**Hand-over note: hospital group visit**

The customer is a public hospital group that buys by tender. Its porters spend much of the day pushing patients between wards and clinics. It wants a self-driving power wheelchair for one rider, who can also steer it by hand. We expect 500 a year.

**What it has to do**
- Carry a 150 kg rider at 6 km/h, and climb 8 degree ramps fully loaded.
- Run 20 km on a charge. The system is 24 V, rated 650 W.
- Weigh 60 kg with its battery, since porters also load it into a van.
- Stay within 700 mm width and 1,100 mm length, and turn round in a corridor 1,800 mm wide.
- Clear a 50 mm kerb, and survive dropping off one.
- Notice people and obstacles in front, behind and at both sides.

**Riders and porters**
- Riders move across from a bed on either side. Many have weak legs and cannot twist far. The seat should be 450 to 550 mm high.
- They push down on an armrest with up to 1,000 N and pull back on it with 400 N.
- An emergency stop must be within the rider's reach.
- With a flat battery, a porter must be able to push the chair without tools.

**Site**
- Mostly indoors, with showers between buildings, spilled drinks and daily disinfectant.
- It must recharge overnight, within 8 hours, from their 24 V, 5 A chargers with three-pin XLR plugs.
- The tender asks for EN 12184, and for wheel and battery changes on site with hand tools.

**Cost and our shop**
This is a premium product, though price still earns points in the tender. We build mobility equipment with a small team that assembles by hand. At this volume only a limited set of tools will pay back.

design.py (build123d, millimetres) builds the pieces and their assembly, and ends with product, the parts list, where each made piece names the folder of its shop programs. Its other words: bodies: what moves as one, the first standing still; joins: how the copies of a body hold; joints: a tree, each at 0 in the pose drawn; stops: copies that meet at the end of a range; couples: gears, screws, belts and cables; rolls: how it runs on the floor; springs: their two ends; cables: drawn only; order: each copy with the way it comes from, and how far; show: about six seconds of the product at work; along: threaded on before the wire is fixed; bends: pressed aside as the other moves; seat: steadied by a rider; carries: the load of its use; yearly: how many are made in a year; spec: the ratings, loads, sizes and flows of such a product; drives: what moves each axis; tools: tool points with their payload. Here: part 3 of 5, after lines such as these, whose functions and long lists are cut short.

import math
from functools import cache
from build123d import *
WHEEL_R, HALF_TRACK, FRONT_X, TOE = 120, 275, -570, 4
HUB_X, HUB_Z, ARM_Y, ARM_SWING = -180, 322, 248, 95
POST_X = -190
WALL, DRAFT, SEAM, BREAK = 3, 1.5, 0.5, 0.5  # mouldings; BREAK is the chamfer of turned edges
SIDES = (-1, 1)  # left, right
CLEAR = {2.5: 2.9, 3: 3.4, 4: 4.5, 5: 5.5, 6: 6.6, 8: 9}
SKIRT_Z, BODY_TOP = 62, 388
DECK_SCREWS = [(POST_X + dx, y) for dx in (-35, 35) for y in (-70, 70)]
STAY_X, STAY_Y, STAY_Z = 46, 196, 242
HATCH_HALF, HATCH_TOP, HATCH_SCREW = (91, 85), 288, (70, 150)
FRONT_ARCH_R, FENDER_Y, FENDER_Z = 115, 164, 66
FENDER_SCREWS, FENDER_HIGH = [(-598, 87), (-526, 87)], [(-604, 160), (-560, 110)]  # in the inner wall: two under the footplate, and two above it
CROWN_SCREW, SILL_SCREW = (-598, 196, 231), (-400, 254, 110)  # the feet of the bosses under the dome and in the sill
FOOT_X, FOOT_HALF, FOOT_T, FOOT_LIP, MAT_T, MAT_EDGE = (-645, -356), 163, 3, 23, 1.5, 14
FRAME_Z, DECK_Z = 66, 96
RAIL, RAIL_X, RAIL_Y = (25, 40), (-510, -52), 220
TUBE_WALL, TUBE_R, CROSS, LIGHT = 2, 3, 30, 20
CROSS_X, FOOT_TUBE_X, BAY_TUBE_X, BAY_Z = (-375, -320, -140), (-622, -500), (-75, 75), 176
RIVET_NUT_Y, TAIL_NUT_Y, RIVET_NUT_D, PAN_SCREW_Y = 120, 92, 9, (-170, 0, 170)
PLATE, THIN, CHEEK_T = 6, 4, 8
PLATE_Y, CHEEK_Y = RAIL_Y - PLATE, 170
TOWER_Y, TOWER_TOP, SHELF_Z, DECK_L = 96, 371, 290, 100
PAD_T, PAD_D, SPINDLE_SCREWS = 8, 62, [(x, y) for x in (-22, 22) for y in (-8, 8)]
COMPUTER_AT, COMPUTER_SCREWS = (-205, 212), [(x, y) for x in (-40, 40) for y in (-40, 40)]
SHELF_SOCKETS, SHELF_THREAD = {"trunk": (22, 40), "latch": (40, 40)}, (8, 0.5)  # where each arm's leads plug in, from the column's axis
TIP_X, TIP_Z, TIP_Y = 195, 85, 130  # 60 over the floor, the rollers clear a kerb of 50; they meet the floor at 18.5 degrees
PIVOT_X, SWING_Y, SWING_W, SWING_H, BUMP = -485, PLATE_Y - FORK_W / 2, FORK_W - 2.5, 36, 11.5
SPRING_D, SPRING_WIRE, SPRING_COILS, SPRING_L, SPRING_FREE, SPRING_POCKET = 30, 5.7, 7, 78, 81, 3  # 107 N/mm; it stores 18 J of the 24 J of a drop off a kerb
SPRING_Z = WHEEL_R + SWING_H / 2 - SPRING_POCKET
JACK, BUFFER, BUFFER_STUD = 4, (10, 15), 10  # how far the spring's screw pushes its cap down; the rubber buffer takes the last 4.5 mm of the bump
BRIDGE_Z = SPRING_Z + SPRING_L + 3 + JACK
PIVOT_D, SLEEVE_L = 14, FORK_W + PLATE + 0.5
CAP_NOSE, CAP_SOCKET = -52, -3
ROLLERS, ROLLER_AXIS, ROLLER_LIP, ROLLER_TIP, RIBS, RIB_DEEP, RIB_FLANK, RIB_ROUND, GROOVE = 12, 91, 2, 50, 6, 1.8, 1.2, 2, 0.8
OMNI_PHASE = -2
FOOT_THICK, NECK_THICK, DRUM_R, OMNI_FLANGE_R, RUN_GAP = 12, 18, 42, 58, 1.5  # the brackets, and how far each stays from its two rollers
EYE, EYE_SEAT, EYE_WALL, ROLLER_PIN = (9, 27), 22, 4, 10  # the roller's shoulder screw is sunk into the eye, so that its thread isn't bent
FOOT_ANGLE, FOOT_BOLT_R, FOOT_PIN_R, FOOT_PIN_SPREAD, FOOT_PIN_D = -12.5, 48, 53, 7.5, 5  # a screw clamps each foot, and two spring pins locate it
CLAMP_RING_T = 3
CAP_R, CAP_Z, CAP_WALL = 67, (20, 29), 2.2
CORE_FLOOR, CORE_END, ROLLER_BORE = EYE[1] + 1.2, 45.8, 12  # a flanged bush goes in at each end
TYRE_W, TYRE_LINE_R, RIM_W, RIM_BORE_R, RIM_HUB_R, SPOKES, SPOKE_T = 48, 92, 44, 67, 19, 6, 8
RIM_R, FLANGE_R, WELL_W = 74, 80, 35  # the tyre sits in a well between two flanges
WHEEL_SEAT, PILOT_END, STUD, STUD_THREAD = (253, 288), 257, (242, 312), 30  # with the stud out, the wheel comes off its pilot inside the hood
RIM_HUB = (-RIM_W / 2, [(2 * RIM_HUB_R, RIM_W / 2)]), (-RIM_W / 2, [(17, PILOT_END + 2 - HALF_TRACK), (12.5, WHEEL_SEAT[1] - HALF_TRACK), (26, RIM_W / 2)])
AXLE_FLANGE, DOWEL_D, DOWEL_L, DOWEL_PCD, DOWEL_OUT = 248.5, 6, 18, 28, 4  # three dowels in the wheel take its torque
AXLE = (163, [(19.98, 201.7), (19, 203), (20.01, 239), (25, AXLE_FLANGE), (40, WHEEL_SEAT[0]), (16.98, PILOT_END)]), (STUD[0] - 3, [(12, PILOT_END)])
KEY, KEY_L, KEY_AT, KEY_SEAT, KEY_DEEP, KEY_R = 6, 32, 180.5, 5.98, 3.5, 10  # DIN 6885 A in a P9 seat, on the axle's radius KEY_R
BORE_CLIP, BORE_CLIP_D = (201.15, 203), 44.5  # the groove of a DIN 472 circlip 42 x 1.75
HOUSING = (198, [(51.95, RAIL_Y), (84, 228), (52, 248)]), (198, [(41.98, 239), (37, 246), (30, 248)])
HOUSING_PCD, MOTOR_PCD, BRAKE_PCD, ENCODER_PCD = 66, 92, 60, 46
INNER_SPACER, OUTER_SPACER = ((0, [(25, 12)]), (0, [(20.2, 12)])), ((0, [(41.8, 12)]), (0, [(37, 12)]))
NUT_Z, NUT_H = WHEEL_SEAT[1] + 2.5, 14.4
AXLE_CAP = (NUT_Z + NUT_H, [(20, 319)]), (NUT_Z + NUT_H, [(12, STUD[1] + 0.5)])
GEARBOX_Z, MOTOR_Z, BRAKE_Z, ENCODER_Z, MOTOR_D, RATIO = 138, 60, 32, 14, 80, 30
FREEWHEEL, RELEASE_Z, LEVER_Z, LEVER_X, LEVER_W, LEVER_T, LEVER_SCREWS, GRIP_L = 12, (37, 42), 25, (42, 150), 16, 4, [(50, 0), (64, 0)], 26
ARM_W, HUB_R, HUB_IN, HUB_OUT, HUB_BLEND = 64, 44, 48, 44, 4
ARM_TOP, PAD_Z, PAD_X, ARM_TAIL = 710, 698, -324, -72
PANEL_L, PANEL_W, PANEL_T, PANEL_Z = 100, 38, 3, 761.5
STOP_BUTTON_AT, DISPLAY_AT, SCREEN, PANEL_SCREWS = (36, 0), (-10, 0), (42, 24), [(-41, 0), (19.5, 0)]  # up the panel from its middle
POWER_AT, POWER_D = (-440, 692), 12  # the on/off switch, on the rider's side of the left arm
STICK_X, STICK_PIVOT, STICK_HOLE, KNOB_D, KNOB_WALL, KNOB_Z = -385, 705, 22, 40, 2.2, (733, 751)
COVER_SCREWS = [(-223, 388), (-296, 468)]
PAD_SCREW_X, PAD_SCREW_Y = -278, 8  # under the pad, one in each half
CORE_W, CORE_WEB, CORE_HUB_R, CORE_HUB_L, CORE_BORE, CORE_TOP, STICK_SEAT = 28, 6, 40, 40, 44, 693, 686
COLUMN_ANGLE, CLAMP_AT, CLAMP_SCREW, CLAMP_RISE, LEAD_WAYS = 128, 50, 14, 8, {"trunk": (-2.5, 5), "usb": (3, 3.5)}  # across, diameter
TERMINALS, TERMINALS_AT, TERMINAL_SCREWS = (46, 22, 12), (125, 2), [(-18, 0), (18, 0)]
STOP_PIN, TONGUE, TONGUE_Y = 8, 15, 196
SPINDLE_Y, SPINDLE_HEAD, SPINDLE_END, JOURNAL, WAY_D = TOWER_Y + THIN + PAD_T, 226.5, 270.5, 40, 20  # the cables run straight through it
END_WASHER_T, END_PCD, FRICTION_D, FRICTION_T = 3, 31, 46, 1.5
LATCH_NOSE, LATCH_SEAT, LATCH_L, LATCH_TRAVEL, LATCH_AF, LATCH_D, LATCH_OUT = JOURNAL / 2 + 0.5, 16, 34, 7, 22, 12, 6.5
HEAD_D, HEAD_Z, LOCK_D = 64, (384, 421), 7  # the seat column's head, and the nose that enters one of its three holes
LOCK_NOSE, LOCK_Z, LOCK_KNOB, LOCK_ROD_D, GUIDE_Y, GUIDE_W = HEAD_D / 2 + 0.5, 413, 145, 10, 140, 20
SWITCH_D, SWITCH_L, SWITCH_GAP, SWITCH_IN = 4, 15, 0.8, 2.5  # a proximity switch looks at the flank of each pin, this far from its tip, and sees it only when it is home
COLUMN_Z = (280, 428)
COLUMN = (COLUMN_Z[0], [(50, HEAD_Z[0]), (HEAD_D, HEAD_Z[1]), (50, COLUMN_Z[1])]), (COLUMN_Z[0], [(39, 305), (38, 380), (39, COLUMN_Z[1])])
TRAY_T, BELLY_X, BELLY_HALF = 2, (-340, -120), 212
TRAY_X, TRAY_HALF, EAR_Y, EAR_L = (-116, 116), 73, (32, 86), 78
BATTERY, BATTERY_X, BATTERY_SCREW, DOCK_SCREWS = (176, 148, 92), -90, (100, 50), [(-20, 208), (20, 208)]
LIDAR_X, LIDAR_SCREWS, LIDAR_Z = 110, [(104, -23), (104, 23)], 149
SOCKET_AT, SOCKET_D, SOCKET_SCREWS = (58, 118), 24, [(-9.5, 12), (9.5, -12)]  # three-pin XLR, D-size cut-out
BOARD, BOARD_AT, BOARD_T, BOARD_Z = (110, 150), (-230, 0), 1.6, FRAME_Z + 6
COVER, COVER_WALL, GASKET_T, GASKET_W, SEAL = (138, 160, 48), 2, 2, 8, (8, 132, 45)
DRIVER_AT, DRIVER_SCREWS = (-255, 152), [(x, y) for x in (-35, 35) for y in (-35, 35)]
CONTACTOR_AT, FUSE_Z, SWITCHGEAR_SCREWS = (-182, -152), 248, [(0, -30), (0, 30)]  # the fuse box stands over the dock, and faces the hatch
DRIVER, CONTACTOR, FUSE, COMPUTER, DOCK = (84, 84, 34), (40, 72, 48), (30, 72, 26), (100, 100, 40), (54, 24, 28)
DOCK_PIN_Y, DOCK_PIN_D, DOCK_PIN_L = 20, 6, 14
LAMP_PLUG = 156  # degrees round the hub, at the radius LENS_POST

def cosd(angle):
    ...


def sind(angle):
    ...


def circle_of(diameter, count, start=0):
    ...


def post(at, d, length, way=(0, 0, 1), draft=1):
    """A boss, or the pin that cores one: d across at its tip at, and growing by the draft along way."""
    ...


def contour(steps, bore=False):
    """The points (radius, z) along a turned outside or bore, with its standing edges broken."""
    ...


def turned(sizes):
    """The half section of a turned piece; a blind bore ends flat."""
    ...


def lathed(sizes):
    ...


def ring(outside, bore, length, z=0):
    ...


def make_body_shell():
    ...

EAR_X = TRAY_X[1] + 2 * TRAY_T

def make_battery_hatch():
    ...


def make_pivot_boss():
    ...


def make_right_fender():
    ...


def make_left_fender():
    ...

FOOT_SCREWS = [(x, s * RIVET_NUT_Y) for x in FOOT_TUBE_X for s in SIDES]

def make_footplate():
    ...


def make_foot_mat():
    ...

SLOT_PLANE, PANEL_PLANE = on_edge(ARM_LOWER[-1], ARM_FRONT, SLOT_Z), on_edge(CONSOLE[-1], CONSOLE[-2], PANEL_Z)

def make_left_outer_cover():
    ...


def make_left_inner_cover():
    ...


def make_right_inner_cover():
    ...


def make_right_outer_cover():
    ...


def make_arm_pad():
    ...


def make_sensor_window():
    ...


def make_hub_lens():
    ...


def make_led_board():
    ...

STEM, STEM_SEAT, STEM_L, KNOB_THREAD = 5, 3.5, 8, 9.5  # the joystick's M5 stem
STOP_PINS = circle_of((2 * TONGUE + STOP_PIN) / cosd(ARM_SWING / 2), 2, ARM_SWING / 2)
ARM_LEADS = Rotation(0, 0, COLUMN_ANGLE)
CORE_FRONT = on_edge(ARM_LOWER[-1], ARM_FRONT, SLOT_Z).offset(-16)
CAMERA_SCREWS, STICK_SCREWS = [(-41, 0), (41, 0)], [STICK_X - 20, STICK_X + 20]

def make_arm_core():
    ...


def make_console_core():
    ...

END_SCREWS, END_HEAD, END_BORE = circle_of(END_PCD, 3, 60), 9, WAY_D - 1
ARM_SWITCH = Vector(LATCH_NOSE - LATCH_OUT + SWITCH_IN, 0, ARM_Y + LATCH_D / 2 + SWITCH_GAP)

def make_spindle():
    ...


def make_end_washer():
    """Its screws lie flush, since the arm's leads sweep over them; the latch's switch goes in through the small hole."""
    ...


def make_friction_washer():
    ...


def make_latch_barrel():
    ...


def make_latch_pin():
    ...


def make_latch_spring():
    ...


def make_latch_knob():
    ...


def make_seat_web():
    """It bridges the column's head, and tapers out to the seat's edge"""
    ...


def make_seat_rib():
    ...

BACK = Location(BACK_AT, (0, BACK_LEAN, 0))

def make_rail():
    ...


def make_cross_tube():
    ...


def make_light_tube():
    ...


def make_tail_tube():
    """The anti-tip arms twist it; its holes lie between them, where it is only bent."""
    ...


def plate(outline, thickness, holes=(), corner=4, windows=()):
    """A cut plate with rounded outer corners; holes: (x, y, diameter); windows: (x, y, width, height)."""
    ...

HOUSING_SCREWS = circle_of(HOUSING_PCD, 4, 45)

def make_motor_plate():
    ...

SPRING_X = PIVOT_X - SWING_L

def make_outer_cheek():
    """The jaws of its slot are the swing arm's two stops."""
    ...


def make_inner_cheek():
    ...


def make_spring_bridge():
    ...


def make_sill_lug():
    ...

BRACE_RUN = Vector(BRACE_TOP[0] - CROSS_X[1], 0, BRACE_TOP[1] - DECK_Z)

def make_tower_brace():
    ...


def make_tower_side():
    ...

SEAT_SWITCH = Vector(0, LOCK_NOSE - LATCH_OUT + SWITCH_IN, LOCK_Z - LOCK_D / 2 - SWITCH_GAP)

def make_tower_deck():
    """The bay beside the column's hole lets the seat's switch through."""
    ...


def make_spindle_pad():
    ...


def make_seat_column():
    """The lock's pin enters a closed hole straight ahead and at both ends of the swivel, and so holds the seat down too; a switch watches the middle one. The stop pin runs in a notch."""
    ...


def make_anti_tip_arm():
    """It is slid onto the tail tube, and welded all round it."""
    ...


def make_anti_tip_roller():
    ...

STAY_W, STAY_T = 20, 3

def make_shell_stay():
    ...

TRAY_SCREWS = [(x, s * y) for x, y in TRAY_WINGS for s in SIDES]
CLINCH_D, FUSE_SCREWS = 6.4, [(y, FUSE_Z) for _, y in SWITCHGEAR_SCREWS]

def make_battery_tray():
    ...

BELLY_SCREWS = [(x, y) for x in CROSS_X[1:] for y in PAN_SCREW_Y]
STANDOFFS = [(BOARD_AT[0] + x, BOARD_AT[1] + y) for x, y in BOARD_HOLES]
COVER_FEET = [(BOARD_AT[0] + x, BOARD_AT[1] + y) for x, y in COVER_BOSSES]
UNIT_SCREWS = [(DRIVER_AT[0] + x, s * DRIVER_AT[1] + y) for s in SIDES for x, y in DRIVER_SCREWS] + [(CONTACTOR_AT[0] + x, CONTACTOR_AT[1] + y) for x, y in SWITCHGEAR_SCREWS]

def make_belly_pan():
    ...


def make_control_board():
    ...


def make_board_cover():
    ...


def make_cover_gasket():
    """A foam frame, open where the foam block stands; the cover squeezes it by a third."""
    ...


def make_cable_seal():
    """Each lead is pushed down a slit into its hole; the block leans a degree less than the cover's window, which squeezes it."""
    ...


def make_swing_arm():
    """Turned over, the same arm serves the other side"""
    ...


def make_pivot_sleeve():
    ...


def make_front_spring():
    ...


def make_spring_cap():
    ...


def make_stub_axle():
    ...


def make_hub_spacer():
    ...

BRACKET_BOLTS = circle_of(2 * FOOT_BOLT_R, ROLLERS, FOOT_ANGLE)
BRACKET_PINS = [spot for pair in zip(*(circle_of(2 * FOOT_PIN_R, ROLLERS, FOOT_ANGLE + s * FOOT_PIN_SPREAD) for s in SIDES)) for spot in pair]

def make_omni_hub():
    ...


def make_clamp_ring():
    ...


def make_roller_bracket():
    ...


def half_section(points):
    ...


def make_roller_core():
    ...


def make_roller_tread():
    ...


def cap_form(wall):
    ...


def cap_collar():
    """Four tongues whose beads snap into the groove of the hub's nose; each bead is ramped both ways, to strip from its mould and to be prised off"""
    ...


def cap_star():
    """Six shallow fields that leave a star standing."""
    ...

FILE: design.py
def make_wheel_cap():
    with BuildPart() as part:
        add(cap_form(0))
        add([cap_form(CAP_WALL), cap_star()], mode=Mode.SUBTRACT)
        add(cap_collar())
    return part.part


# ================================================================ rear wheels and their axles
@cache
def rim_casting(stock=0):
    """A flanged rim with six curved, deep spokes, drafted both ways from its middle; stock lies on the hub's faces."""
    half, spoke = RIM_W / 2, [(r * cosd(a), r * sind(a)) for r, a in ((RIM_HUB_R - 6, -10), (42, -3), (RIM_BORE_R + 5, 10))]
    with BuildSketch() as windows:
        Circle(RIM_BORE_R)
        Circle(RIM_HUB_R + 1, mode=Mode.SUBTRACT)
        for k in range(SPOKES):
            SlotArc(Edge.make_three_point_arc(*spoke).rotate(Axis.Z, 360 * k / SPOKES), SPOKE_T, mode=Mode.SUBTRACT)
        fillet(windows.vertices(), 3)
    window = windows.faces()[0]
    opening = Solid.make_loft([window.outer_wire(), window.outer_wire().offset_2d(1).moved(Location((0, 0, half + 6)))], ruled=True)
    with BuildPart() as part:
        with BuildSketch(Plane.XZ):
            Polygon((0, 0), (RIM_R, 0), (RIM_R, WELL_W / 2 - 1), (RIM_R + 1, WELL_W / 2), (FLANGE_R, WELL_W / 2), (FLANGE_R - 0.2, half - 1), (FLANGE_R - 1.2, half),
                    (RIM_BORE_R + 2, half), (RIM_BORE_R - 8, half - 3), (RIM_HUB_R + 6, half - 3),
                    (RIM_HUB_R, half), (RIM_HUB_R - 1, half + stock), (0, half + stock), align=None)
        revolve(axis=Axis.Z)
        add([opening.rotate(Axis.Z, 360 * k / SPOKES) for k in range(SPOKES)], mode=Mode.SUBTRACT)
        mirror(about=Plane.XY)
    return part.part


DOWELS = circle_of(DOWEL_PCD, 3, -8)  # at the roots of three spokes


def make_rear_rim():
    with BuildPart() as part:
        add(rim_casting())
        revolve(half_section([(0, -RIM_W / 2), *contour(RIM_HUB[1], True), (0, RIM_W / 2)]), Axis.Z, mode=Mode.SUBTRACT)
        with Locations(*(Plane((x, y, -RIM_W / 2), z_dir=(0, 0, -1)) for x, y in DOWELS)):
            Hole(DOWEL_D / 2, DOWEL_L - DOWEL_OUT + 1)
    return part.part


def key_sketch(width=KEY):
    with BuildSketch(Plane((KEY_R - KEY_DEEP, 0, KEY_AT), x_dir=(0, 0, 1), z_dir=(1, 0, 0))) as outline:
        SlotOverall(KEY_L - KEY + width, width)
    return outline.sketch


def make_drive_axle():
    with BuildPart() as part:
        revolve(turned(AXLE), Axis.Z)
        extrude(key_sketch(KEY_SEAT), KEY, mode=Mode.SUBTRACT)
        with Locations(*((x, y, WHEEL_SEAT[0]) for x, y in DOWELS)):
            Hole(DOWEL_D / 2 + 0.05, DOWEL_OUT + 1)
    return part.part


def make_axle_housing():
    with BuildPart() as part:
        revolve(turned(HOUSING), Axis.Z)
        add(post((0, 0, BORE_CLIP[0]), BORE_CLIP_D, BORE_CLIP[1] - BORE_CLIP[0], draft=0), mode=Mode.SUBTRACT)
        with Locations(*((x, y, RAIL_Y) for x, y in HOUSING_SCREWS)):
            Hole(CLEAR[6] / 2)
    return part.part


def make_inner_spacer():
    return lathed(INNER_SPACER)


def make_outer_spacer():
    return lathed(OUTER_SPACER)


def make_axle_cap():
    return lathed(AXLE_CAP)


def make_freewheel_lever():
    outline = [(LEVER_X[0], -LEVER_W / 2), (LEVER_X[1], -LEVER_W / 2), (LEVER_X[1], LEVER_W / 2), (LEVER_X[0], LEVER_W / 2)]
    return plate(outline, LEVER_T, [(*spot, CLEAR[4]) for spot in LEVER_SCREWS])


# ================================================================ bought parts, modelled simply
UP, DOWN = (Align.CENTER, Align.CENTER, Align.MIN), (Align.CENTER, Align.CENTER, Align.MAX)


@cache
def screw(kind, d, length):
    """kind: socket (ISO 4762), button (ISO 7380) or tapping."""
    head, high = {"socket": ({3: 5.5, 4: 7, 5: 8.5, 6: 10, 8: 13, 10: 16}.get(d), d), "button": ({3: 5.7, 4: 7.6, 5: 9.5, 6: 10.5, 8: 14, 10: 17.5}.get(d), 0.55 * d), "tapping": (1.9 * d, 0.83 * d)}[kind]
    tip, crown = (0.4 * d, 0.8 * d) if kind == "tapping" else (0.1 * d, 0.1 * d), [(0.45 * head, high)] if kind == "socket" else [(0.44 * head, 0.55 * high), (0.38 * d + 0.2, high)]
    with BuildPart() as part:
        with BuildSketch(Plane.XZ):
            Polygon((0, -length), (d / 2 - tip[0], -length), (d / 2, tip[1] - length), (d / 2, 0), (head / 2, 0), (head / 2, high * (0.9 if kind == "socket" else 0.2)), *crown, (0, high), align=None)
        revolve(axis=Axis.Z)
        with BuildSketch(Plane.XY.offset(high)):
            RegularPolygon(d * (0.45 if kind == "socket" else 0.34), 6)
        extrude(amount=-0.55 * high, mode=Mode.SUBTRACT)
    return part.part


def make_end_screw():  # ISO 10642, M4 x 10
    with BuildPart() as part:
        revolve(half_section([(0, -10), (1.6, -10), (2, -9.6), (2, -2.48), (4.48, 0), (0, 0)]), Axis.Z)
        with BuildSketch():
            RegularPolygon(1.44, 6)
        extrude(amount=-1.5, mode=Mode.SUBTRACT)
    return part.part


SHOULDER_THREAD = 13


def make_shoulder_screw(length):  # ISO 7379, 10 with M8
    with BuildPart() as part:
        revolve(turned(((-SHOULDER_THREAD, [(8, 0), (9.98, length), (16, length + 7)]), None)), Axis.Z)
        with BuildSketch(Plane.XY.offset(length + 7)):
            RegularPolygon(2.9, 6)
        extrude(amount=-4, mode=Mode.SUBTRACT)
    return part.part


def make_wheel_stud():
    with BuildPart() as part:
        revolve(turned(((STUD[0], [(12, STUD[1])]), None)), Axis.Z)
        with BuildSketch(Plane.XY.offset(STUD[1])):
            RegularPolygon(3, 6, major_radius=False)
        extrude(amount=-8, mode=Mode.SUBTRACT)
    return part.part


def make_jam_nut():
    with BuildPart() as part:
        with BuildSketch():
            RegularPolygon(6.5, 6, major_radius=False)
        extrude(amount=6.8)
        Hole(4)
    return part.part


def make_wheel_nut():
    with BuildPart() as part:
        with BuildSketch():
            RegularPolygon(9, 6, major_radius=False)
        extrude(amount=10.8)
        Cylinder(8.4, NUT_H, align=UP)
        Hole(6)
    return part.part


def make_circlip():
    with BuildPart() as part:
        with BuildSketch():
            with Locations((-0.5, 0)):
                Circle(11.6)
            with Locations((11, 0)):
                RectangleRounded(5, 10, 2)
            Circle(9.5, mode=Mode.SUBTRACT)
            Rectangle(16, 2.5, align=(Align.MIN, Align.CENTER), mode=Mode.SUBTRACT)
        extrude(amount=1.2)
    return part.part


def make_bore_clip():
    with BuildPart() as part:
        with BuildSketch():
            Circle(BORE_CLIP_D / 2)
            with Locations((0.8, 0)):
                Circle(19, mode=Mode.SUBTRACT)
            with Locations((18.5, 0)):
                RectangleRounded(5, 18, 2)
            Rectangle(24, 9, align=(Align.MIN, Align.CENTER), mode=Mode.SUBTRACT)
            Circle(BORE_CLIP_D / 2, mode=Mode.INTERSECT)
        extrude(amount=1.75)
    return part.part


def flanged(bore, outside, length, flange, thick):
    """A bush or clinch nut: its flange stands on z = 0, its body goes down."""
    with BuildPart() as part:
        Cylinder(outside / 2, length, align=DOWN)
        Cylinder(flange / 2, thick, align=UP)
        if bore:
            Hole(bore / 2)
    return part.part


def make_key():
    with BuildPart() as part:
        extrude(key_sketch(), KEY)
    return part.part


def make_tyre():
    """Its foot fills the rim's well; a fine groove runs round each sidewall."""
    with BuildPart() as part:
        with BuildSketch(Plane.XZ) as side:
            half = [(RIM_R, WELL_W / 2 - 1), (RIM_R + 1, WELL_W / 2), (FLANGE_R, WELL_W / 2), (FLANGE_R, RIM_W / 2), (FLANGE_R + 6, TYRE_W / 2), (WHEEL_R, TYRE_W / 2)]
            Polygon(*((r, -z) for r, z in half), *half[::-1], align=None)
            fillet(side.vertices().group_by(Axis.X)[-1], 21)
            with Locations(*((TYRE_LINE_R, s * (TYRE_W / 2 + 0.2)) for s in SIDES)):
                Circle(1, mode=Mode.SUBTRACT)
        revolve(axis=Axis.Z)
    return part.part


MOTOR_SCREWS, BRAKE_SCREWS, ENCODER_SCREWS = circle_of(MOTOR_PCD, 4, 45), circle_of(BRAKE_PCD, 3, 60), circle_of(ENCODER_PCD, 2, 90)


def bored(spots, z, d, depth):
    """Holes from the height z, upward or (depth below 0) downward."""
    return [post((x, y, z), d, abs(depth), (0, 0, depth), 0) for x, y in spots]


def tapped(spots, z, d, depth):
    return [{"male": False, "d": d, "pitch": {3: 0.5, 4: 0.7, 5: 0.8, 6: 1}[d], "from": [x, y, z], "to": [x, y, z + depth]} for x, y in spots]


GEARBOX_TAPS = [(HOUSING_SCREWS, PLATE_Y, 6, -14), (MOTOR_SCREWS, GEARBOX_Z, 5, 8)]
MOTOR_TAPS, BRAKE_TAPS = (BRAKE_SCREWS, MOTOR_Z, 4, 10), (ENCODER_SCREWS, BRAKE_Z, 3, 8)


def make_gearbox():
    with BuildPart() as part:
        with BuildSketch(Plane.XY.offset(GEARBOX_Z)):
            RectangleRounded(MOTOR_D, MOTOR_D, 8)
        extrude(amount=8)
        add(ring(MOTOR_D - 0.5, 21, PLATE_Y - GEARBOX_Z, GEARBOX_Z))
        for z, d, depth in ((PLATE_Y, 52, HOUSING[0][0] - 0.7 - PLATE_Y), (145, 37, 55), (GEARBOX_Z, 21, 10), (GEARBOX_Z, 50, 3)):
            add(bored([(0, 0)], z, d, depth), mode=Mode.SUBTRACT)
        add([hole for taps in GEARBOX_TAPS for hole in bored(*taps)], mode=Mode.SUBTRACT)
    return part.part


def make_planet_carrier():
    with BuildPart() as part:
        add([ring(36, 2 * KEY_R, 35, 162), ring(36, 20.6, 16, 146)])
        with Locations((0, 0, KEY_AT)):
            Box(KEY_R + KEY - KEY_DEEP + 0.3, KEY, KEY_L + 4, align=(Align.MIN, Align.CENTER, Align.CENTER), mode=Mode.SUBTRACT)
    return part.part


def make_motor_stator():
    with BuildPart() as part:
        revolve(turned(((MOTOR_Z, [(MOTOR_D - 1, GEARBOX_Z), (49.9, GEARBOX_Z + 2.5)]), (MOTOR_Z, [(14.4, MOTOR_Z + 12), (45, GEARBOX_Z - 12), (14.4, GEARBOX_Z + 2.5)]))), Axis.Z)
        with BuildSketch(Plane.XY.offset(GEARBOX_Z)):
            RectangleRounded(MOTOR_D, MOTOR_D, 8)
            Circle(30, mode=Mode.SUBTRACT)
        extrude(amount=-8)
        add(bored(MOTOR_SCREWS, GEARBOX_Z, CLEAR[5], -8) + bored(*MOTOR_TAPS), mode=Mode.SUBTRACT)
    return part.part


SHAFT_ENDS, SHAFT_FLAT = (10, 14), 1


def make_motor_rotor():
    (tail, nose), start = SHAFT_ENDS, ENCODER_Z + 5
    with BuildPart() as part:
        revolve(turned(((start, [(tail, MOTOR_Z), (nose, MOTOR_Z + 12.3), (44, GEARBOX_Z - 12.3), (nose, GEARBOX_Z + 22)]), None)), Axis.Z)
        for d, z in ((tail, start), (nose, GEARBOX_Z + 3.5)):
            with Locations((d / 2 - SHAFT_FLAT, 0, z)):
                Box(4, d, MOTOR_Z - 2 - start, align=(Align.MIN, Align.CENTER, Align.MIN), mode=Mode.SUBTRACT)
    return part.part


def on_flat(outside, shaft, length, z):
    """A hub whose bore takes the motor shaft with its flat; retaining compound fills the play."""
    with BuildPart() as part:
        with BuildSketch(Plane.XY.offset(z)):
            Circle(outside / 2)
            Circle(shaft / 2 + 0.02, mode=Mode.SUBTRACT)
            with Locations((shaft / 2 - SHAFT_FLAT + 0.02, 0)):
                Rectangle(1.5, 0.8 * shaft, align=(Align.MIN, Align.CENTER))
        extrude(amount=length)
    return part.part


RELEASE_D, RELEASE_LUG = (69, 80), 12  # the ring's groove and outside; half the angle of the lug that stops it
RELEASE_TAPS = (LEVER_SCREWS, LEVER_Z + LEVER_T, 4, 9)

def sector(start, end):
    """A wedge about the brake's axis, as thick as the release ring's groove."""
    with BuildPart() as part:
        with BuildSketch(Plane.XY.offset(RELEASE_Z[0] - 0.1)):
            Polygon((0, 0), *((60 * cosd(angle), 60 * sind(angle)) for angle in (start, end)), align=None)
        extrude(amount=RELEASE_Z[1] - RELEASE_Z[0] + 0.2)
    return part.part


def make_brake():
    groove = (RELEASE_Z[0] - 0.1, RELEASE_Z[1] + 0.1)
    with BuildPart() as part:
        revolve(turned(((BRAKE_Z, [(72, groove[0]), (RELEASE_D[0], groove[1]), (72, MOTOR_Z)]), (BRAKE_Z, [(14, MOTOR_Z - 9), (50, MOTOR_Z - 2), (20, MOTOR_Z)]))), Axis.Z)
        add(sector(180 - RELEASE_LUG, 180 + RELEASE_LUG) & ring(RELEASE_D[1], 60, MOTOR_Z))  # holds the detent and the switch
        add(bored(BRAKE_SCREWS, BRAKE_Z, CLEAR[4], 30) + bored(*BRAKE_TAPS), mode=Mode.SUBTRACT)
    return part.part


def make_release_ring(side):
    """The brake's release ring and its arm; the gap in it ends the lever's travel both ways."""
    with BuildPart() as part:
        add(ring(RELEASE_D[1], RELEASE_D[0] + 0.1, RELEASE_Z[1] - RELEASE_Z[0], RELEASE_Z[0]))
        with Locations((37, 0, RELEASE_Z[1])):
            Box(LEVER_SCREWS[1][0] - 31, LEVER_W, RELEASE_Z[1] - LEVER_Z - LEVER_T, align=(Align.MIN, Align.CENTER, Align.MAX))
        add([sector(180 - RELEASE_LUG - FREEWHEEL * (side > 0), 180 + RELEASE_LUG + FREEWHEEL * (side < 0)), *bored(*RELEASE_TAPS)], mode=Mode.SUBTRACT)
    return part.part


def make_lever_grip():
    with BuildPart() as part:
        with Locations((LEVER_X[1] - GRIP_L, 0, LEVER_T / 2)):
            Box(GRIP_L + 1.5, LEVER_W + 3, LEVER_T + 3, align=(Align.MIN, Align.CENTER, Align.CENTER))
            fillet(part.edges(), 1.4)
            Box(GRIP_L, LEVER_W - 0.2, LEVER_T - 0.2, align=(Align.MIN, Align.CENTER, Align.CENTER), mode=Mode.SUBTRACT)
    return part.part


def make_encoder():
    with BuildPart() as part:
        with BuildSketch(Plane.XY.offset(BRAKE_Z)):
            SlotCenterToCenter(ENCODER_PCD, 8, 90)
        extrude(amount=-2)
        add(bored([(0, 0)], ENCODER_Z, 38, BRAKE_Z - ENCODER_Z))
        add(bored([(0, 0)], ENCODER_Z + 2, 33, 13) + bored([(0, 0)], BRAKE_Z, 12, -4) + bored(ENCODER_SCREWS, BRAKE_Z, CLEAR[3], -3), mode=Mode.SUBTRACT)
    return part.part


def unit(size, taps, fins=0):
    """A cased unit that stands on z = 0, with its tapped holes."""
    with BuildPart() as part:
        Box(*size, align=UP)
        fillet(part.edges().filter_by(Axis.Z), 3)
        if fins:
            with Locations((0, 0, size[2])), GridLocations(size[0] / (fins + 1), 0, fins, 1):
                Box(4, size[1], 16, mode=Mode.SUBTRACT)
        add(bored(*taps), mode=Mode.SUBTRACT)
    return part.part


DRIVER_TAPS, SWITCHGEAR_TAPS, COMPUTER_TAPS = ((spots, 0, 4, 8) for spots in (DRIVER_SCREWS, SWITCHGEAR_SCREWS, COMPUTER_SCREWS))
LIDAR_TAPS, SOCKET_TAPS = ([(x - LIDAR_X, y) for x, y in LIDAR_SCREWS], 0, 3, 5), (SOCKET_SCREWS, 0, 3, -4)
DOCK_TAPS = ([(y, 0) for y, z in DOCK_SCREWS], 0, 4, 8)


def make_lidar():
    with BuildPart() as part:
        add(unit((38, 54, 6), LIDAR_TAPS))
        Box(38, 38, 20, align=UP)
        Cylinder(17.5, 35, align=UP)
    return part.part


def make_charge_socket():
    with BuildPart() as part:
        Box(26, 31, 4, align=DOWN)
        with Locations((0, 0, 4)):
            Cylinder(11.8, 26, align=DOWN)
            Hole(8, 14)
        add(bored(*SOCKET_TAPS), mode=Mode.SUBTRACT)
    return part.part


def make_battery_dock():
    """Its two tapered pins find the pack before the blades meet."""
    with BuildPart() as part:
        add(unit(DOCK, DOCK_TAPS))
        with Locations(*((s * DOCK_PIN_Y, 0, DOCK[2]) for s in SIDES)):
            Cylinder(DOCK_PIN_D / 2, DOCK_PIN_L, align=UP)
        chamfer(part.edges().group_by(Axis.Z)[-1], 2)
    return part.part


def make_battery():
    length, width, height = BATTERY
    with BuildPart() as part:
        Box(length, width, height, align=(Align.MIN, Align.CENTER, Align.MIN))
        fillet(part.edges().filter_by(Axis.X), 6)
        chamfer(part.edges().group_by(Axis.X)[0], 4)
        Box(length, 60, 5, align=(Align.MIN, Align.CENTER, Align.CENTER), mode=Mode.SUBTRACT)  # between its runners
        with Locations(*(Plane((0, s * DOCK_PIN_Y, DOCK_SCREWS[0][1] - BAY_Z - TRAY_T), z_dir=(-1, 0, 0)) for s in SIDES)):
            CounterSinkHole(DOCK_PIN_D / 2 + 0.1, DOCK_PIN_D / 2 + 1.5, DOCK_PIN_L + 1)
        with BuildSketch(Plane.XY.offset(56)):  # handle
            with Locations((length, 0)):
                RectangleRounded(36, 100, 8)
                RectangleRounded(22, 84, 4, mode=Mode.SUBTRACT)
        extrude(amount=10)
        with BuildSketch():
            with Locations((BATTERY_SCREW[0] - BATTERY_X - 8, BATTERY_SCREW[1])):
                SlotCenterToCenter(16, 20)
            with Locations((BATTERY_SCREW[0] - BATTERY_X, BATTERY_SCREW[1])):
                Circle(CLEAR[5] / 2, mode=Mode.SUBTRACT)
        extrude(amount=4)
    return part.part


MOTOR_LEAD_D, MOTOR_LEAD_Y, MOTOR_LEAD_Z = 8, 86, 105


def make_cord_grip():
    with BuildPart() as part:
        Box(20, 18, 2, align=UP)
        with BuildSketch(Plane.YZ):
            with Locations((0, MOTOR_LEAD_Z - DECK_Z)):
                Circle(MOTOR_LEAD_D / 2 + 1.8)
            Rectangle(6, 6, align=(Align.CENTER, Align.MIN))
            with Locations((0, MOTOR_LEAD_Z - DECK_Z)):
                Circle(MOTOR_LEAD_D / 2 + 0.1, mode=Mode.SUBTRACT)
                Rectangle(5, 8, align=(Align.CENTER, Align.MIN), mode=Mode.SUBTRACT)
        extrude(amount=8, both=True)
    return part.part


GROMMET_WAYS, CLAMP_FOOT = {"trunk": (-4.5, 5), "usb": (1.5, 3.5), "latch": (6, 2)}, 3  # behind the spindle's axis, diameter


def make_grommet():
    """Split, it closes round an arm's three leads and grips them where they enter the spindle."""
    with BuildPart() as part:
        add(flanged(0, 26.3, 4, 30, 2))
        for x, d in GROMMET_WAYS.values():
            with Locations((x, 0)):
                Hole(d / 2)
    return part.part


def make_cable_clamp():
    with BuildPart() as part:
        with BuildSketch(Plane.YZ) as side:
            Polygon((-7.5, 0), (CLAMP_SCREW + 5, 0), (CLAMP_SCREW + 5, CLAMP_FOOT), (7.5, CLAMP_FOOT), (7.5, CLAMP_RISE + 4.5), (-7.5, CLAMP_RISE + 4.5), align=None)
            fillet(side.vertices().group_by(Axis.Y)[-1], 3)
            for across, d in LEAD_WAYS.values():
                with Locations((across, CLAMP_RISE)):
                    Circle(d / 2, mode=Mode.SUBTRACT)
        extrude(amount=5, both=True)
        with Locations((0, CLAMP_SCREW)):
            Hole(CLEAR[4] / 2)
    return part.part


def make_terminal_block():
    length, width, height = TERMINALS
    with BuildPart() as part:
        Box(length, width / 2, CLAMP_FOOT, align=UP)
        Box(length - 20, width, height, align=UP)
        with Locations(*TERMINAL_SCREWS):
            Hole(CLEAR[3] / 2)
    return part.part


PLUG_THREAD, PLUG_OUTLET = (4, 11), (18, 15.6)  # an M8 connector: its coupling thread; how far out and how high its lead leaves


def make_shelf_socket():
    return lathed(((-7, [(SHELF_THREAD[0], 0), (11, 3), (8, PLUG_THREAD[1])]), None))


def make_shelf_plug():
    with BuildPart() as part:
        revolve(turned(((PLUG_THREAD[0], [(9.6, 12), (8.6, 20)]), (PLUG_THREAD[0], [(8, PLUG_THREAD[1] + 0.5)]))), Axis.Z)
        add(post((0, 0, PLUG_OUTLET[1]), 7.5, PLUG_OUTLET[0], (1, 0, 0), 0))
    return part.part


def make_depth_camera():
    with BuildPart() as part:
        Box(72, 13, 11, align=UP)
        Box(90, 9, 3, align=UP)
        add(bored(CAMERA_SCREWS, 0, CLEAR[3], 3), mode=Mode.SUBTRACT)
    return part.part


SPEAKER, SPEAKER_AT = (18, 13, 4), (78, 0)


def make_speaker():
    with BuildPart() as part:
        Box(*SPEAKER, align=UP)
        fillet(part.edges().filter_by(Axis.Z), 2)
    return part.part


def make_stop_button():
    return lathed(((-24, [(16, 0), (19, 5), (24, 12)]), None))


def make_power_switch():
    return lathed(((-16, [(POWER_D, 0), (14, 1.5)]), None))


def make_display():
    with BuildPart() as part:
        Box(46, 32, 4, align=DOWN)
        with BuildSketch():
            RectangleRounded(*SCREEN, 1)
        extrude(amount=PANEL_T)
    return part.part


def make_joystick_base():
    pivot, neck = STICK_PIVOT - STICK_SEAT, ARM_TOP - STICK_SEAT + 0.5
    with BuildPart() as part:
        Box(30, 28, 18, align=UP)
        Box(48, 10, 3, align=UP)
        Cylinder(10.7, neck, align=UP)
        with Locations((0, 0, pivot)):
            Sphere(5.1, mode=Mode.SUBTRACT)
            Cone(3.6, 7, neck - pivot, align=UP, mode=Mode.SUBTRACT)
        add(bored([(x - STICK_X, 0) for x in STICK_SCREWS], 0, CLEAR[3], 3), mode=Mode.SUBTRACT)
    return part.part


STICK_COLLAR = KNOB_Z[0] - STICK_PIVOT + STEM_SEAT


def make_joystick_stick():
    with BuildPart() as part:
        Sphere(5)
        Cylinder(STEM / 2, STICK_COLLAR + STEM_L, align=UP)
        with Locations((0, 0, STICK_COLLAR)):
            Cylinder(4.5, 1.8, align=DOWN)
    return part.part


def make_joystick_boot():
    high = KNOB_Z[0] - ARM_TOP - 0.5
    folds = [(15 if k % 2 else 10.5, high * k / 8) for k in range(8)]
    with BuildPart() as part:
        with BuildSketch(Plane.XZ):
            Polygon((13, 0), *folds[1:], (10.5, high), (2.6, high + 1.5), (2.6, high + 0.5), (9, high - 0.6), *((r - 1.8, z) for r, z in folds[::-1]), align=None)
        revolve(axis=Axis.Z)
    return part.part


# ================================================================ places
def both(place, *more):
    """The places on the left and then the right side; place may give one or several."""
    found = [place(s, *more) for s in SIDES]
    return [p for side in found for p in (side if isinstance(side, list) else [side])]


def facing(at, way):
    return Plane(at, z_dir=way).location


def lateral(s, x, y, z):
    """Its z axis points outward on the side s."""
    return Location((x, s * y, z), (-90 * s, 0, 0))


def upright(s, y, thickness):
    """For a plate drawn in x and z, whose inner face lies at y."""
    return Location((0, y + thickness if s > 0 else -y, 0), (90, 0, 0))


def drive(s, z=0, spots=None, flip=False):
    here = [lateral(s, 0, 0, WHEEL_R) * Location((x, y, z), (180 * flip, 0, 0)) for x, y in spots or [(0, 0)]]
    return here if spots else here[0]


def swing(s, z=0, flip=False):
    return lateral(s, PIVOT_X, SWING_Y, WHEEL_R) * Location((0, 0, z), (180 * flip, 0, 0))


def omni(s, z=0):
    return Location((FRONT_X, s * HALF_TRACK, WHEEL_R), (0, 0, s * TOE)) * Rotation(-90 * s, 0, 0) * Location((0, 0, z), (0, 0, OMNI_PHASE))


def brackets(s):
    return [omni(s) * Rotation(0, 0, 360 * k / ROLLERS) for k in range(ROLLERS)]


def rollers(s, along=0):
    return [place * Location((ROLLER_AXIS, along, 0), (-90, 0, 0)) for place in brackets(s)]


def hub(s, y=0, spots=None, flip=False):
    here = [lateral(s, HUB_X, 0, HUB_Z) * Location((u, v, y), (180 * flip, 0, 0)) for u, v in spots or [(0, 0)]]
    return here if spots else here[0]


def lamp(s, y=0):
    """The right lamp is turned so that its plug lies toward the arm, as the left one's does."""
    return hub(s, ARM_Y + y) * Rotation(0, 0, -2 * LAMP_PLUG * (s > 0))


def arm(s, within=Location()):
    return Location((HUB_X, s * ARM_Y, HUB_Z), (90, 0, 0)) * within


def on_core(s, along, across, out):
    """On an arm core's outer side: along the leads' line from the hub, across it, and out from the seam."""
    return arm(s, ARM_LEADS * Location((along, across, -s * out), (0, 180 * (s > 0), 0)))


def on_shelf(s, name):
    x, y = SHELF_SOCKETS[name]
    return Location((POST_X + x, s * y, SHELF_Z), (0, 0, 90 * s))


def freewheel(s, z=0, spot=(0, 0), flip=False):
    """With a release ring that stands down, at drive."""
    return drive(s) * Rotation(0, 0, s * FREEWHEEL) * Location((*spot, z), (180 * flip, 0, 0))


def latches(z=0):
    """The left arm's, the right arm's and the seat's."""
    return [*(facing((HUB_X + LATCH_NOSE + z, s * ARM_Y, HUB_Z), (1, 0, 0)) for s in SIDES), facing((POST_X, LOCK_NOSE + z, LOCK_Z), (0, 1, 0))]


def lying(spots, z, way=1):
    return [facing((x, y, z), (0, 0, way)) for x, y in spots]


def on_back(x, y=0, z=0, way=1):
    return BACK * Plane((x, y, z), x_dir=(0, way, 0), z_dir=(way, 0, 0)).location


EAR_BACK = EAR_X - TRAY_T
DOCK_X = TRAY_X[0] - TRAY_T
SOCKET = Plane((EAR_BACK, *SOCKET_AT), x_dir=(0, 1, 0), z_dir=(1, 0, 0)).location
HUB_FACE = ARM_Y + CORE_HUB_L / 2
PANEL_BACK = arm(-1, PANEL_PLANE.offset(-PANEL_T).location)
POWER_SWITCH = facing((POWER_AT[0], ARM_W / 2 - ARM_Y, POWER_AT[1]), (0, 1, 0))
SEAL_X = BOARD_AT[0] + COVER[0] / 2 - COVER_WALL / 2 - SEAL[0] / 2
PAD_SCREWS = [(PAD_SCREW_X, s * ARM_Y + half * PAD_SCREW_Y) for s in SIDES for half in SIDES]

if __name__ == "__main__":
    # one solid for each piece that is used more than once
    rail, cross_tube, light_tube, motor_plate, outer_cheek, inner_cheek = make_rail(), make_cross_tube(), make_light_tube(), make_motor_plate(), make_outer_cheek(), make_inner_cheek()
    bridge, tower_side, tower_deck, spindle_pad, tip_arm, stay = make_spring_bridge(), make_tower_side(), make_tower_deck(), make_spindle_pad(), make_anti_tip_arm(), make_shell_stay()
    gearbox, carrier, stator, rotor, brake, encoder = make_gearbox(), make_planet_carrier(), make_motor_stator(), make_motor_rotor(), make_brake(), make_encoder()
    housing, axle, inner_spacer, outer_spacer, rim, tyre, axle_cap = make_axle_housing(), make_drive_axle(), make_inner_spacer(), make_outer_spacer(), make_rear_rim(), make_tyre(), make_axle_cap()
    swing_arm, sleeve, spring, spring_cap, stub, hub_spacer = make_swing_arm(), make_pivot_sleeve(), make_front_spring(), make_spring_cap(), make_stub_axle(), make_hub_spacer()
    omni_hub, clamp_ring, bracket, core, tread, cap = make_omni_hub(), make_clamp_ring(), make_roller_bracket(), make_roller_core(), make_roller_tread(), make_wheel_cap()
    spindle, boss, pad, window, lens, led_board = make_spindle(), make_pivot_boss(), make_arm_pad(), make_sensor_window(), make_hub_lens(), make_led_board()
    barrel, pin, latch_spring, knob, web, shoulder_screw = make_latch_barrel(), make_latch_pin(), make_latch_spring(), make_latch_knob(), make_seat_web(), make_shoulder_screw(25)
    tip_roller, end_washer, friction_washer, camera, nut = make_anti_tip_roller(), make_end_washer(), make_friction_washer(), make_depth_camera(), make_wheel_nut()
    sill_lug, freewheel_lever, roller_bush = make_sill_lug(), make_freewheel_lever(), flanged(10, ROLLER_BORE + 0.03, 8, 18, 1)
    rib, foot_pin, switch = make_seat_rib(), ring(FOOT_PIN_D + 0.06, 3, 24, -24), lathed(((0, [(SWITCH_D, SWITCH_L)]), None))
    shelf_socket, shelf_plug, end_screw = make_shelf_socket(), make_shelf_plug(), make_end_screw()
    assembly = Compound(children=[
        *[Location((x, 0, FRAME_Z + CROSS / 2)) * cross_tube for x in CROSS_X],  # Cross tube
        *[Location((RAIL_X[0], s * (RAIL_Y + RAIL[0] / 2), FRAME_Z + RAIL[1] / 2)) * rail for s in SIDES],  # Rail
        *[Location((x, 0, z - LIGHT / 2)) * light_tube for xs, z in ((FOOT_TUBE_X, DECK_Z), (BAY_TUBE_X[:1], BAY_Z)) for x in xs],  # Light tube
        Location((BAY_TUBE_X[1], 0, BAY_Z - CROSS / 2)) * make_tail_tube(),  # Tail tube-1
        *[p * motor_plate for p in both(upright, PLATE_Y, PLATE)],  # Motor plate
        *[p * outer_cheek for p in both(upright, PLATE_Y, PLATE)],  # Outer cheek
        *[p * inner_cheek for p in both(upright, CHEEK_Y, CHEEK_T)],  # Inner cheek
        *[Location((SPRING_X, s * SWING_Y, BRIDGE_Z)) * bridge for s in SIDES],  # Spring bridge
        *[Location((SILL_SCREW[0], s * SILL_SCREW[1], SILL_SCREW[2] - THIN), (0, 0, 90 - 90 * s)) * sill_lug for s in SIDES],  # Sill lug
        *[p * tower_side for p in both(upright, TOWER_Y, THIN)],  # Tower side
        Plane((CROSS_X[1], 0, DECK_Z), x_dir=BRACE_RUN, z_dir=BRACE_RUN.cross(Vector(0, 1, 0))).location * make_tower_brace(),  # Tower brace-1
        *[Location((POST_X, 0, z - THIN)) * tower_deck for z in (SHELF_Z, TOWER_TOP)],  # Tower deck
        *[p * spindle_pad for p in both(hub, TOWER_Y + THIN)],  # Spindle pad
        Location((POST_X, 0, 0)) * make_seat_column(),  # Seat column-1
        *[p * tip_arm for p in both(upright, TIP_Y, PLATE)],  # Anti-tip arm
        *[Location((x, s * y, z - STAY_T), (0, 0, 90 - 90 * s * way)) * stay for (x, y, z), way in (((STAY_X, STAY_Y, STAY_Z), 1), (CROWN_SCREW, -1)) for s in SIDES],  # Shell stay
        *[p * ring(RIVET_NUT_D, 6, 13, -13) for p in lying(FOOT_SCREWS, DECK_Z) + lying(TRAY_SCREWS, BAY_Z) + lying(BELLY_SCREWS, FRAME_Z, -1)],  # Rivet nut
        *[Location((POST_X, 0, z)) * ring(39.03, 35, 25) for z in (COLUMN_Z[0], COLUMN[1][1][1][1])],  # Column bush
        Location((POST_X, SEAT_SWITCH.Y, SEAT_SWITCH.Z), (180, 0, 0)) * switch,  # Seat switch-1
        *[p * shelf_socket for p in both(on_shelf, "trunk")],  # Trunk socket
        *[p * shelf_socket for p in both(on_shelf, "latch")],  # Switch socket
        *[p * shelf_plug for p in both(on_shelf, "trunk")],  # Trunk plug
        *[p * shelf_plug for p in both(on_shelf, "latch")],  # Switch plug
        *[lateral(s, TIP_X, TIP_Y + PLATE + 1, TIP_Z) * tip_roller for s in SIDES],  # Anti-tip roller
        *[lateral(s, TIP_X, TIP_Y + PLATE, TIP_Z) * make_shoulder_screw(20) for s in SIDES],  # Anti-tip screw
        *[lateral(s, TIP_X, TIP_Y, TIP_Z) * Rotation(180, 0, 0) * make_jam_nut() for s in SIDES],  # Anti-tip nut

        *[p * gearbox for p in both(drive)],  # Gearbox
        *[p * carrier for p in both(drive)],  # Planet carrier
        *[p * on_flat(20, SHAFT_ENDS[1], 19.5, GEARBOX_Z + 4) for p in both(drive)],  # Sun gear
        *[p * stator for p in both(drive)],  # Motor stator
        *[p * rotor for p in both(drive)],  # Motor rotor
        *[p * brake for p in both(drive)],  # Brake
        freewheel(-1) * make_release_ring(-1),  # Left release ring-1
        freewheel(1) * make_release_ring(1),  # Right release ring-1
        *[p * freewheel_lever for p in both(freewheel, LEVER_Z)],  # Freewheel lever
        *[freewheel(s, LEVER_Z, spot, True) * screw("button", 4, 12) for s in SIDES for spot in LEVER_SCREWS],  # Lever screw
        *[p * make_lever_grip() for p in both(freewheel, LEVER_Z)],  # Lever grip
        *[p * on_flat(48, SHAFT_ENDS[0], 6.4, MOTOR_Z - 8.7) for p in both(drive)],  # Brake disc
        *[p * encoder for p in both(drive)],  # Encoder
        *[p * on_flat(30, SHAFT_ENDS[0], 6, ENCODER_Z + 6) for p in both(drive)],  # Encoder disc
        *[p * screw("socket", 5, 16) for p in both(drive, GEARBOX_Z - 8, MOTOR_SCREWS, True)],  # Motor screw
        *[p * screw("socket", 4, 35) for p in both(drive, BRAKE_Z, BRAKE_SCREWS, True)],  # Brake screw
        *[p * screw("socket", 3, 8) for p in both(drive, BRAKE_Z - 2, ENCODER_SCREWS, True)],  # Encoder screw
        *[p * housing for p in both(drive)],  # Axle housing
        *[p * screw("socket", 6, 25) for p in both(drive, 228, HOUSING_SCREWS)],  # Housing screw
        *[p * ring(37, 25, 7) for p in both(drive, 239)],  # Shaft seal
        *[drive(s, z) * ring(42, 27.6, 12) for s in SIDES for z in (203, 227)],  # Axle bearing outer
        *[drive(s, z) * ring(27, 20, 12) for s in SIDES for z in (203, 227)],  # Axle bearing inner
        *[p * inner_spacer for p in both(drive, 215)],  # Inner spacer
        *[p * outer_spacer for p in both(drive, 215)],  # Outer spacer
        *[p * make_bore_clip() for p in both(drive, BORE_CLIP[1] - 1.75)],  # Bore circlip
        *[p * axle for p in both(drive)],  # Drive axle
        *[p * make_circlip() for p in both(drive, 201.8)],  # Circlip
        *[p * make_key() for p in both(drive)],  # Gearbox key
        *[p * lathed(((0, [(DOWEL_D + 0.02, DOWEL_L)]), None)) for p in both(drive, WHEEL_SEAT[0] - DOWEL_OUT, DOWELS)],  # Wheel dowel
        *[p * make_wheel_stud() for p in both(drive)],  # Wheel stud
        *[p * rim for p in both(drive, HALF_TRACK)],  # Rear rim
        *[p * tyre for p in both(drive, HALF_TRACK)],  # Tyre
        *[p * ring(24, 13, 2.5) for p in both(drive, WHEEL_SEAT[1])],  # Wheel washer
        *[p * nut for p in both(drive, NUT_Z)],  # Wheel nut
        *[p * axle_cap for p in both(drive)],  # Axle cap

        *[p * swing_arm for p in both(swing)],  # Swing arm
        *[swing(s, way * SWING_W / 2, way < 0) * flanged(14, 16.03, 11, 22, 1) for s in SIDES for way in SIDES],  # Swing bush
        *[lateral(s, PIVOT_X, CHEEK_Y + CHEEK_T, WHEEL_R) * sleeve for s in SIDES],  # Pivot sleeve
        *[lateral(s, PIVOT_X, CHEEK_Y + CHEEK_T + SLEEVE_L, WHEEL_R) * screw("socket", 8, 50) for s in SIDES],  # Pivot bolt
        *[Location((SPRING_X, s * SWING_Y, SPRING_Z)) * spring for s in SIDES],  # Front spring
        *[Location((SPRING_X, s * SWING_Y, SPRING_Z + SPRING_L)) * spring_cap for s in SIDES],  # Spring cap
        *[Location((SPRING_X, s * SWING_Y, SPRING_Z + SPRING_L + CAP_NOSE)) * lathed(((-BUFFER[1], [(BUFFER[0], 0), (4, BUFFER_STUD)]), None)) for s in SIDES],  # Bump buffer
        *[Location((SPRING_X, s * SWING_Y, BRIDGE_Z + PLATE)) * screw("socket", 8, 16) for s in SIDES],  # Spring screw
        *[p * stub for p in both(omni)],  # Stub axle
        *[p * omni_hub for p in both(omni)],  # Omni hub
        *[omni(s, z) * ring(35, 23.3, 10) for s in SIDES for z in (-20, 2)],  # Hub bearing outer
        *[omni(s, z) * ring(22.8, 17, 10) for s in SIDES for z in (-20, 2)],  # Hub bearing inner
        *[p * hub_spacer for p in both(omni, -10)],  # Hub spacer
        *[p * ring(20, 10.5, 2) for p in both(omni, 12)],  # Hub washer
        *[p * screw("button", 10, 16) for p in both(omni, 14)],  # Hub screw
        *[p * bracket for p in both(brackets)],  # Roller bracket
        *[p * core for p in both(rollers)],  # Roller core
        *[p * tread for p in both(rollers)],  # Roller tread
        *[p * Rotation(turn, 0, 0) * roller_bush for s in SIDES for along, turn in ((CORE_FLOOR, 180), (CORE_END, 0)) for p in rollers(s, along)],  # Roller bush
        *[p * shoulder_screw for p in both(rollers, EYE_SEAT)],  # Roller screw
        *[p * clamp_ring for p in both(omni, FOOT_THICK / 2)],  # Clamp ring
        *[omni(s, FOOT_THICK / 2 + CLAMP_RING_T) * Location(spot) * screw("socket", 6, 25) for s in SIDES for spot in BRACKET_BOLTS],  # Bracket screw
        *[omni(s, FOOT_THICK / 2 + CLAMP_RING_T - BREAK) * Location(spot) * foot_pin for s in SIDES for spot in BRACKET_PINS],  # Bracket pin
        *[p * cap for p in both(omni)],  # Wheel cap

        Location((0, 0, BAY_Z)) * make_battery_tray(),  # Battery tray-1
        *[p * screw("button", 6, 12) for p in lying(TRAY_SCREWS, BAY_Z + TRAY_T)],  # Tray screw
        *[p * flanged(5, CLINCH_D, 0.9, 8.7, 2) for p in [*(facing((EAR_BACK, s * HATCH_SCREW[0], HATCH_SCREW[1]), (-1, 0, 0)) for s in SIDES), *lying([BATTERY_SCREW], BAY_Z, -1)]],  # Clinch nut
        Location((LIDAR_X, 0, BAY_Z), (180, 0, 0)) * make_lidar(),  # Lidar-1
        *[p * screw("button", 3, 6) for p in lying(LIDAR_SCREWS, BAY_Z + TRAY_T)],  # Lidar screw
        SOCKET * make_charge_socket(),  # Charge socket-1
        *[SOCKET * Location((*spot, TRAY_T)) * screw("button", 3, 6) for spot in SOCKET_SCREWS],  # Socket screw
        Plane((DOCK_X, 0, DOCK_SCREWS[0][1]), x_dir=(0, 1, 0), z_dir=(1, 0, 0)).location * make_battery_dock(),  # Battery dock-1
        *[facing((DOCK_X - TRAY_T, y, z), (-1, 0, 0)) * screw("button", 4, 8) for y, z in DOCK_SCREWS],  # Dock screw
        Plane((DOCK_X, 0, FUSE_Z), x_dir=(0, 0, 1), z_dir=(1, 0, 0)).location * unit(FUSE, SWITCHGEAR_TAPS),  # Main fuse-1
        *[facing((DOCK_X - TRAY_T, y, z), (-1, 0, 0)) * screw("button", 4, 8) for y, z in FUSE_SCREWS],  # Fuse screw
        Location((BATTERY_X, 0, BAY_Z + TRAY_T)) * make_battery(),  # Battery-1
        Location((*BATTERY_SCREW, BAY_Z + TRAY_T + 4)) * lathed(((-10, [(5, 0), (10, 7), (20, 11)]), None)),  # Thumb screw-1
        *[Location((CROSS_X[2], s * MOTOR_LEAD_Y, DECK_Z)) * make_cord_grip() for s in SIDES],  # Cord grip
        Location((0, 0, FRAME_Z - TRAY_T)) * make_belly_pan(),  # Belly pan-1
        *[p * screw("button", 6, 12) for p in lying(BELLY_SCREWS, FRAME_Z - TRAY_T, -1)],  # Belly screw
        *[p * ring(4.2, 3, 8) for p in lying(STANDOFFS, FRAME_Z - TRAY_T)],  # Standoff
        Location((*BOARD_AT, BOARD_Z)) * make_control_board(),  # Control board-1
        *[p * screw("button", 3, 6) for p in lying(STANDOFFS, BOARD_Z + BOARD_T)],  # Board screw
        Location((*BOARD_AT, FRAME_Z)) * make_cover_gasket(),  # Cover gasket-1
        Plane.YZ.offset(SEAL_X).location * Location((0, FRAME_Z)) * make_cable_seal(),  # Cable seal-1
        Location((*BOARD_AT, FRAME_Z + GASKET_T)) * make_board_cover(),  # Board cover-1
        *[p * screw("tapping", 3.5, 13) for p in lying(COVER_FEET, FRAME_Z - TRAY_T, -1)],  # Board cover screw
        *[Location((DRIVER_AT[0], s * DRIVER_AT[1], FRAME_Z)) * unit(DRIVER, DRIVER_TAPS, 8) for s in SIDES],  # Motor driver
        Location((*CONTACTOR_AT, FRAME_Z)) * unit(CONTACTOR, SWITCHGEAR_TAPS),  # Contactor-1
        *[p * screw("button", 4, 8) for p in lying(UNIT_SCREWS, FRAME_Z - TRAY_T, -1)],  # Unit screw
        Location((COMPUTER_AT[0], TOWER_Y, COMPUTER_AT[1]), (90, 0, 0)) * unit(COMPUTER, COMPUTER_TAPS, 9),  # Computer-1
        *[facing((COMPUTER_AT[0] + x, TOWER_Y + THIN, COMPUTER_AT[1] + z), (0, 1, 0)) * screw("button", 4, 10) for x, z in COMPUTER_SCREWS],  # Computer screw

        Location() * make_body_shell(),  # Body shell-1
        *[p * screw("button", 4, 8) for p in lying(DECK_SCREWS, TOWER_TOP + 2.5)],  # Deck screw
        Location((POST_X, 0, BODY_TOP)) * flanged(HEAD_D - 1.2, HEAD_D + 4.4, 3, HEAD_D + 8, 1.2),  # Column seal-1
        *[facing((STAY_X, s * STAY_Y, STAY_Z - STAY_T), (0, 0, -1)) * screw("tapping", 4.2, 16) for s in SIDES],  # Stay screw
        Location() * make_battery_hatch(),  # Battery hatch-1
        *[facing((EAR_X + 2.5, s * HATCH_SCREW[0], HATCH_SCREW[1]), (1, 0, 0)) * screw("button", 5, 8) for s in SIDES],  # Hatch screw
        Location((FRONT_X, 0, WHEEL_R)) * make_left_fender(),  # Left fender-1
        Location((FRONT_X, 0, WHEEL_R)) * make_right_fender(),  # Right fender-1
        *[facing((x, s * CHEEK_Y, z), (0, -s, 0)) * ring(12, 4.2, 4) for s in SIDES for x, z in FENDER_SCREWS],  # Fender washer

        *[facing((FENDER_HIGH[0][0], s * CHEEK_Y, FENDER_HIGH[0][1]), (0, -s, 0)) * ring(9, 4.3, 1.8) for s in SIDES],  # Fender shim
        *[facing((FENDER_HIGH[1][0], s * CHEEK_Y, FENDER_HIGH[1][1]), (0, -s, 0)) * ring(9, 4.3, 2.7) for s in SIDES],  # Fender spacer
        *[facing((x, s * (FENDER_Y + (z - DECK_Z - 3.8) * sind(1)), z), (0, -s, 0)) * screw("button", 4, 12) for s in SIDES for x, z in FENDER_SCREWS + FENDER_HIGH],  # Fender screw
        *[facing((x, s * y, z - thick), (0, 0, -1)) * screw("tapping", 4.2, 16) for s in SIDES for (x, y, z), thick in ((CROWN_SCREW, STAY_T), (SILL_SCREW, THIN))],  # Fender boss screw
        Location((0, 0, DECK_Z)) * make_footplate(),  # Footplate-1
        Location((0, 0, DECK_Z + FOOT_T)) * make_foot_mat(),  # Foot mat-1
        *[p * screw("button", 6, 12) for p in lying(FOOT_SCREWS, DECK_Z + FOOT_T)],  # Footplate screw

        *[p * spindle for p in both(hub)],  # Spindle
        *[p * screw("socket", 6, 16) for p in both(hub, SPINDLE_Y + 8, SPINDLE_SCREWS)],  # Spindle screw
        *[p * make_grommet() for p in both(hub, TOWER_Y + THIN, None, True)],  # Grommet
        *[p * boss for p in both(hub)],  # Pivot boss
        arm(1) * make_arm_core(),  # Arm core-1
        arm(-1) * make_console_core(),  # Console core-1
        *[hub(s, ARM_Y + way * CORE_HUB_L / 2, flip=way < 0) * ring(CORE_BORE + 0.03, JOURNAL, 10, -10) for s in SIDES for way in SIDES],  # Arm bush
        *[lateral(s, HUB_X + x, ARM_Y - CORE_HUB_L / 2 - 10, HUB_Z + z) * lathed(((0, [(STOP_PIN + 0.02, 32)]), None)) for s in SIDES for x, z in STOP_PINS],  # Stop pin
        *[hub(s) * Location(ARM_SWITCH) * switch for s in SIDES],  # Arm switch
        *[hub(s, y) * friction_washer for s in SIDES for y in (SPINDLE_HEAD, HUB_FACE)],  # Friction washer
        *[p * ring(FRICTION_D, JOURNAL + 0.4, SPINDLE_END - HUB_FACE - FRICTION_T) for p in both(hub, HUB_FACE + FRICTION_T)],  # Wave spring
        *[p * end_washer for p in both(hub, SPINDLE_END)],  # End washer
        *[p * end_screw for p in both(hub, SPINDLE_END + END_WASHER_T, END_SCREWS)],  # End screw
        *[p * flanged(END_BORE - 2, END_BORE + 0.06, END_WASHER_T, END_BORE + 2.5, 0.8) for p in both(hub, SPINDLE_END + END_WASHER_T)],  # Lead bush
        *[p * make_cable_clamp() for p in both(on_core, CLAMP_AT, 0, CORE_W / 2)],  # Cable clamp
        *[p * screw("button", 4, 10) for p in both(on_core, CLAMP_AT, CLAMP_SCREW, CORE_W / 2 + CLAMP_FOOT)],  # Clamp screw
        *[p * make_terminal_block() for p in both(on_core, *TERMINALS_AT, CORE_WEB / 2)],  # Terminal block
        *[on_core(s, *TERMINALS_AT, CORE_WEB / 2 + CLAMP_FOOT) * Location(spot) * screw("button", 3, 8) for s in SIDES for spot in TERMINAL_SCREWS],  # Terminal screw
        *[p * camera for p in both(arm, CORE_FRONT.location)],  # Depth camera
        *[arm(s, CORE_FRONT.location) * Location((*spot, 3)) * screw("socket", 3, 10) for s in SIDES for spot in CAMERA_SCREWS],  # Camera screw
        arm(-1) * make_left_outer_cover(),  # Left outer cover-1
        arm(-1) * make_left_inner_cover(),  # Left inner cover-1
        arm(1) * make_right_outer_cover(),  # Right outer cover-1
        arm(1) * make_right_inner_cover(),  # Right inner cover-1
        *[facing((x, s * (ARM_Y - CORE_WEB / 2 - 2.5), z), (0, -s, 0)) * screw("tapping", 3.5, 19) for s in SIDES for x, z in COVER_SCREWS],  # Cover screw
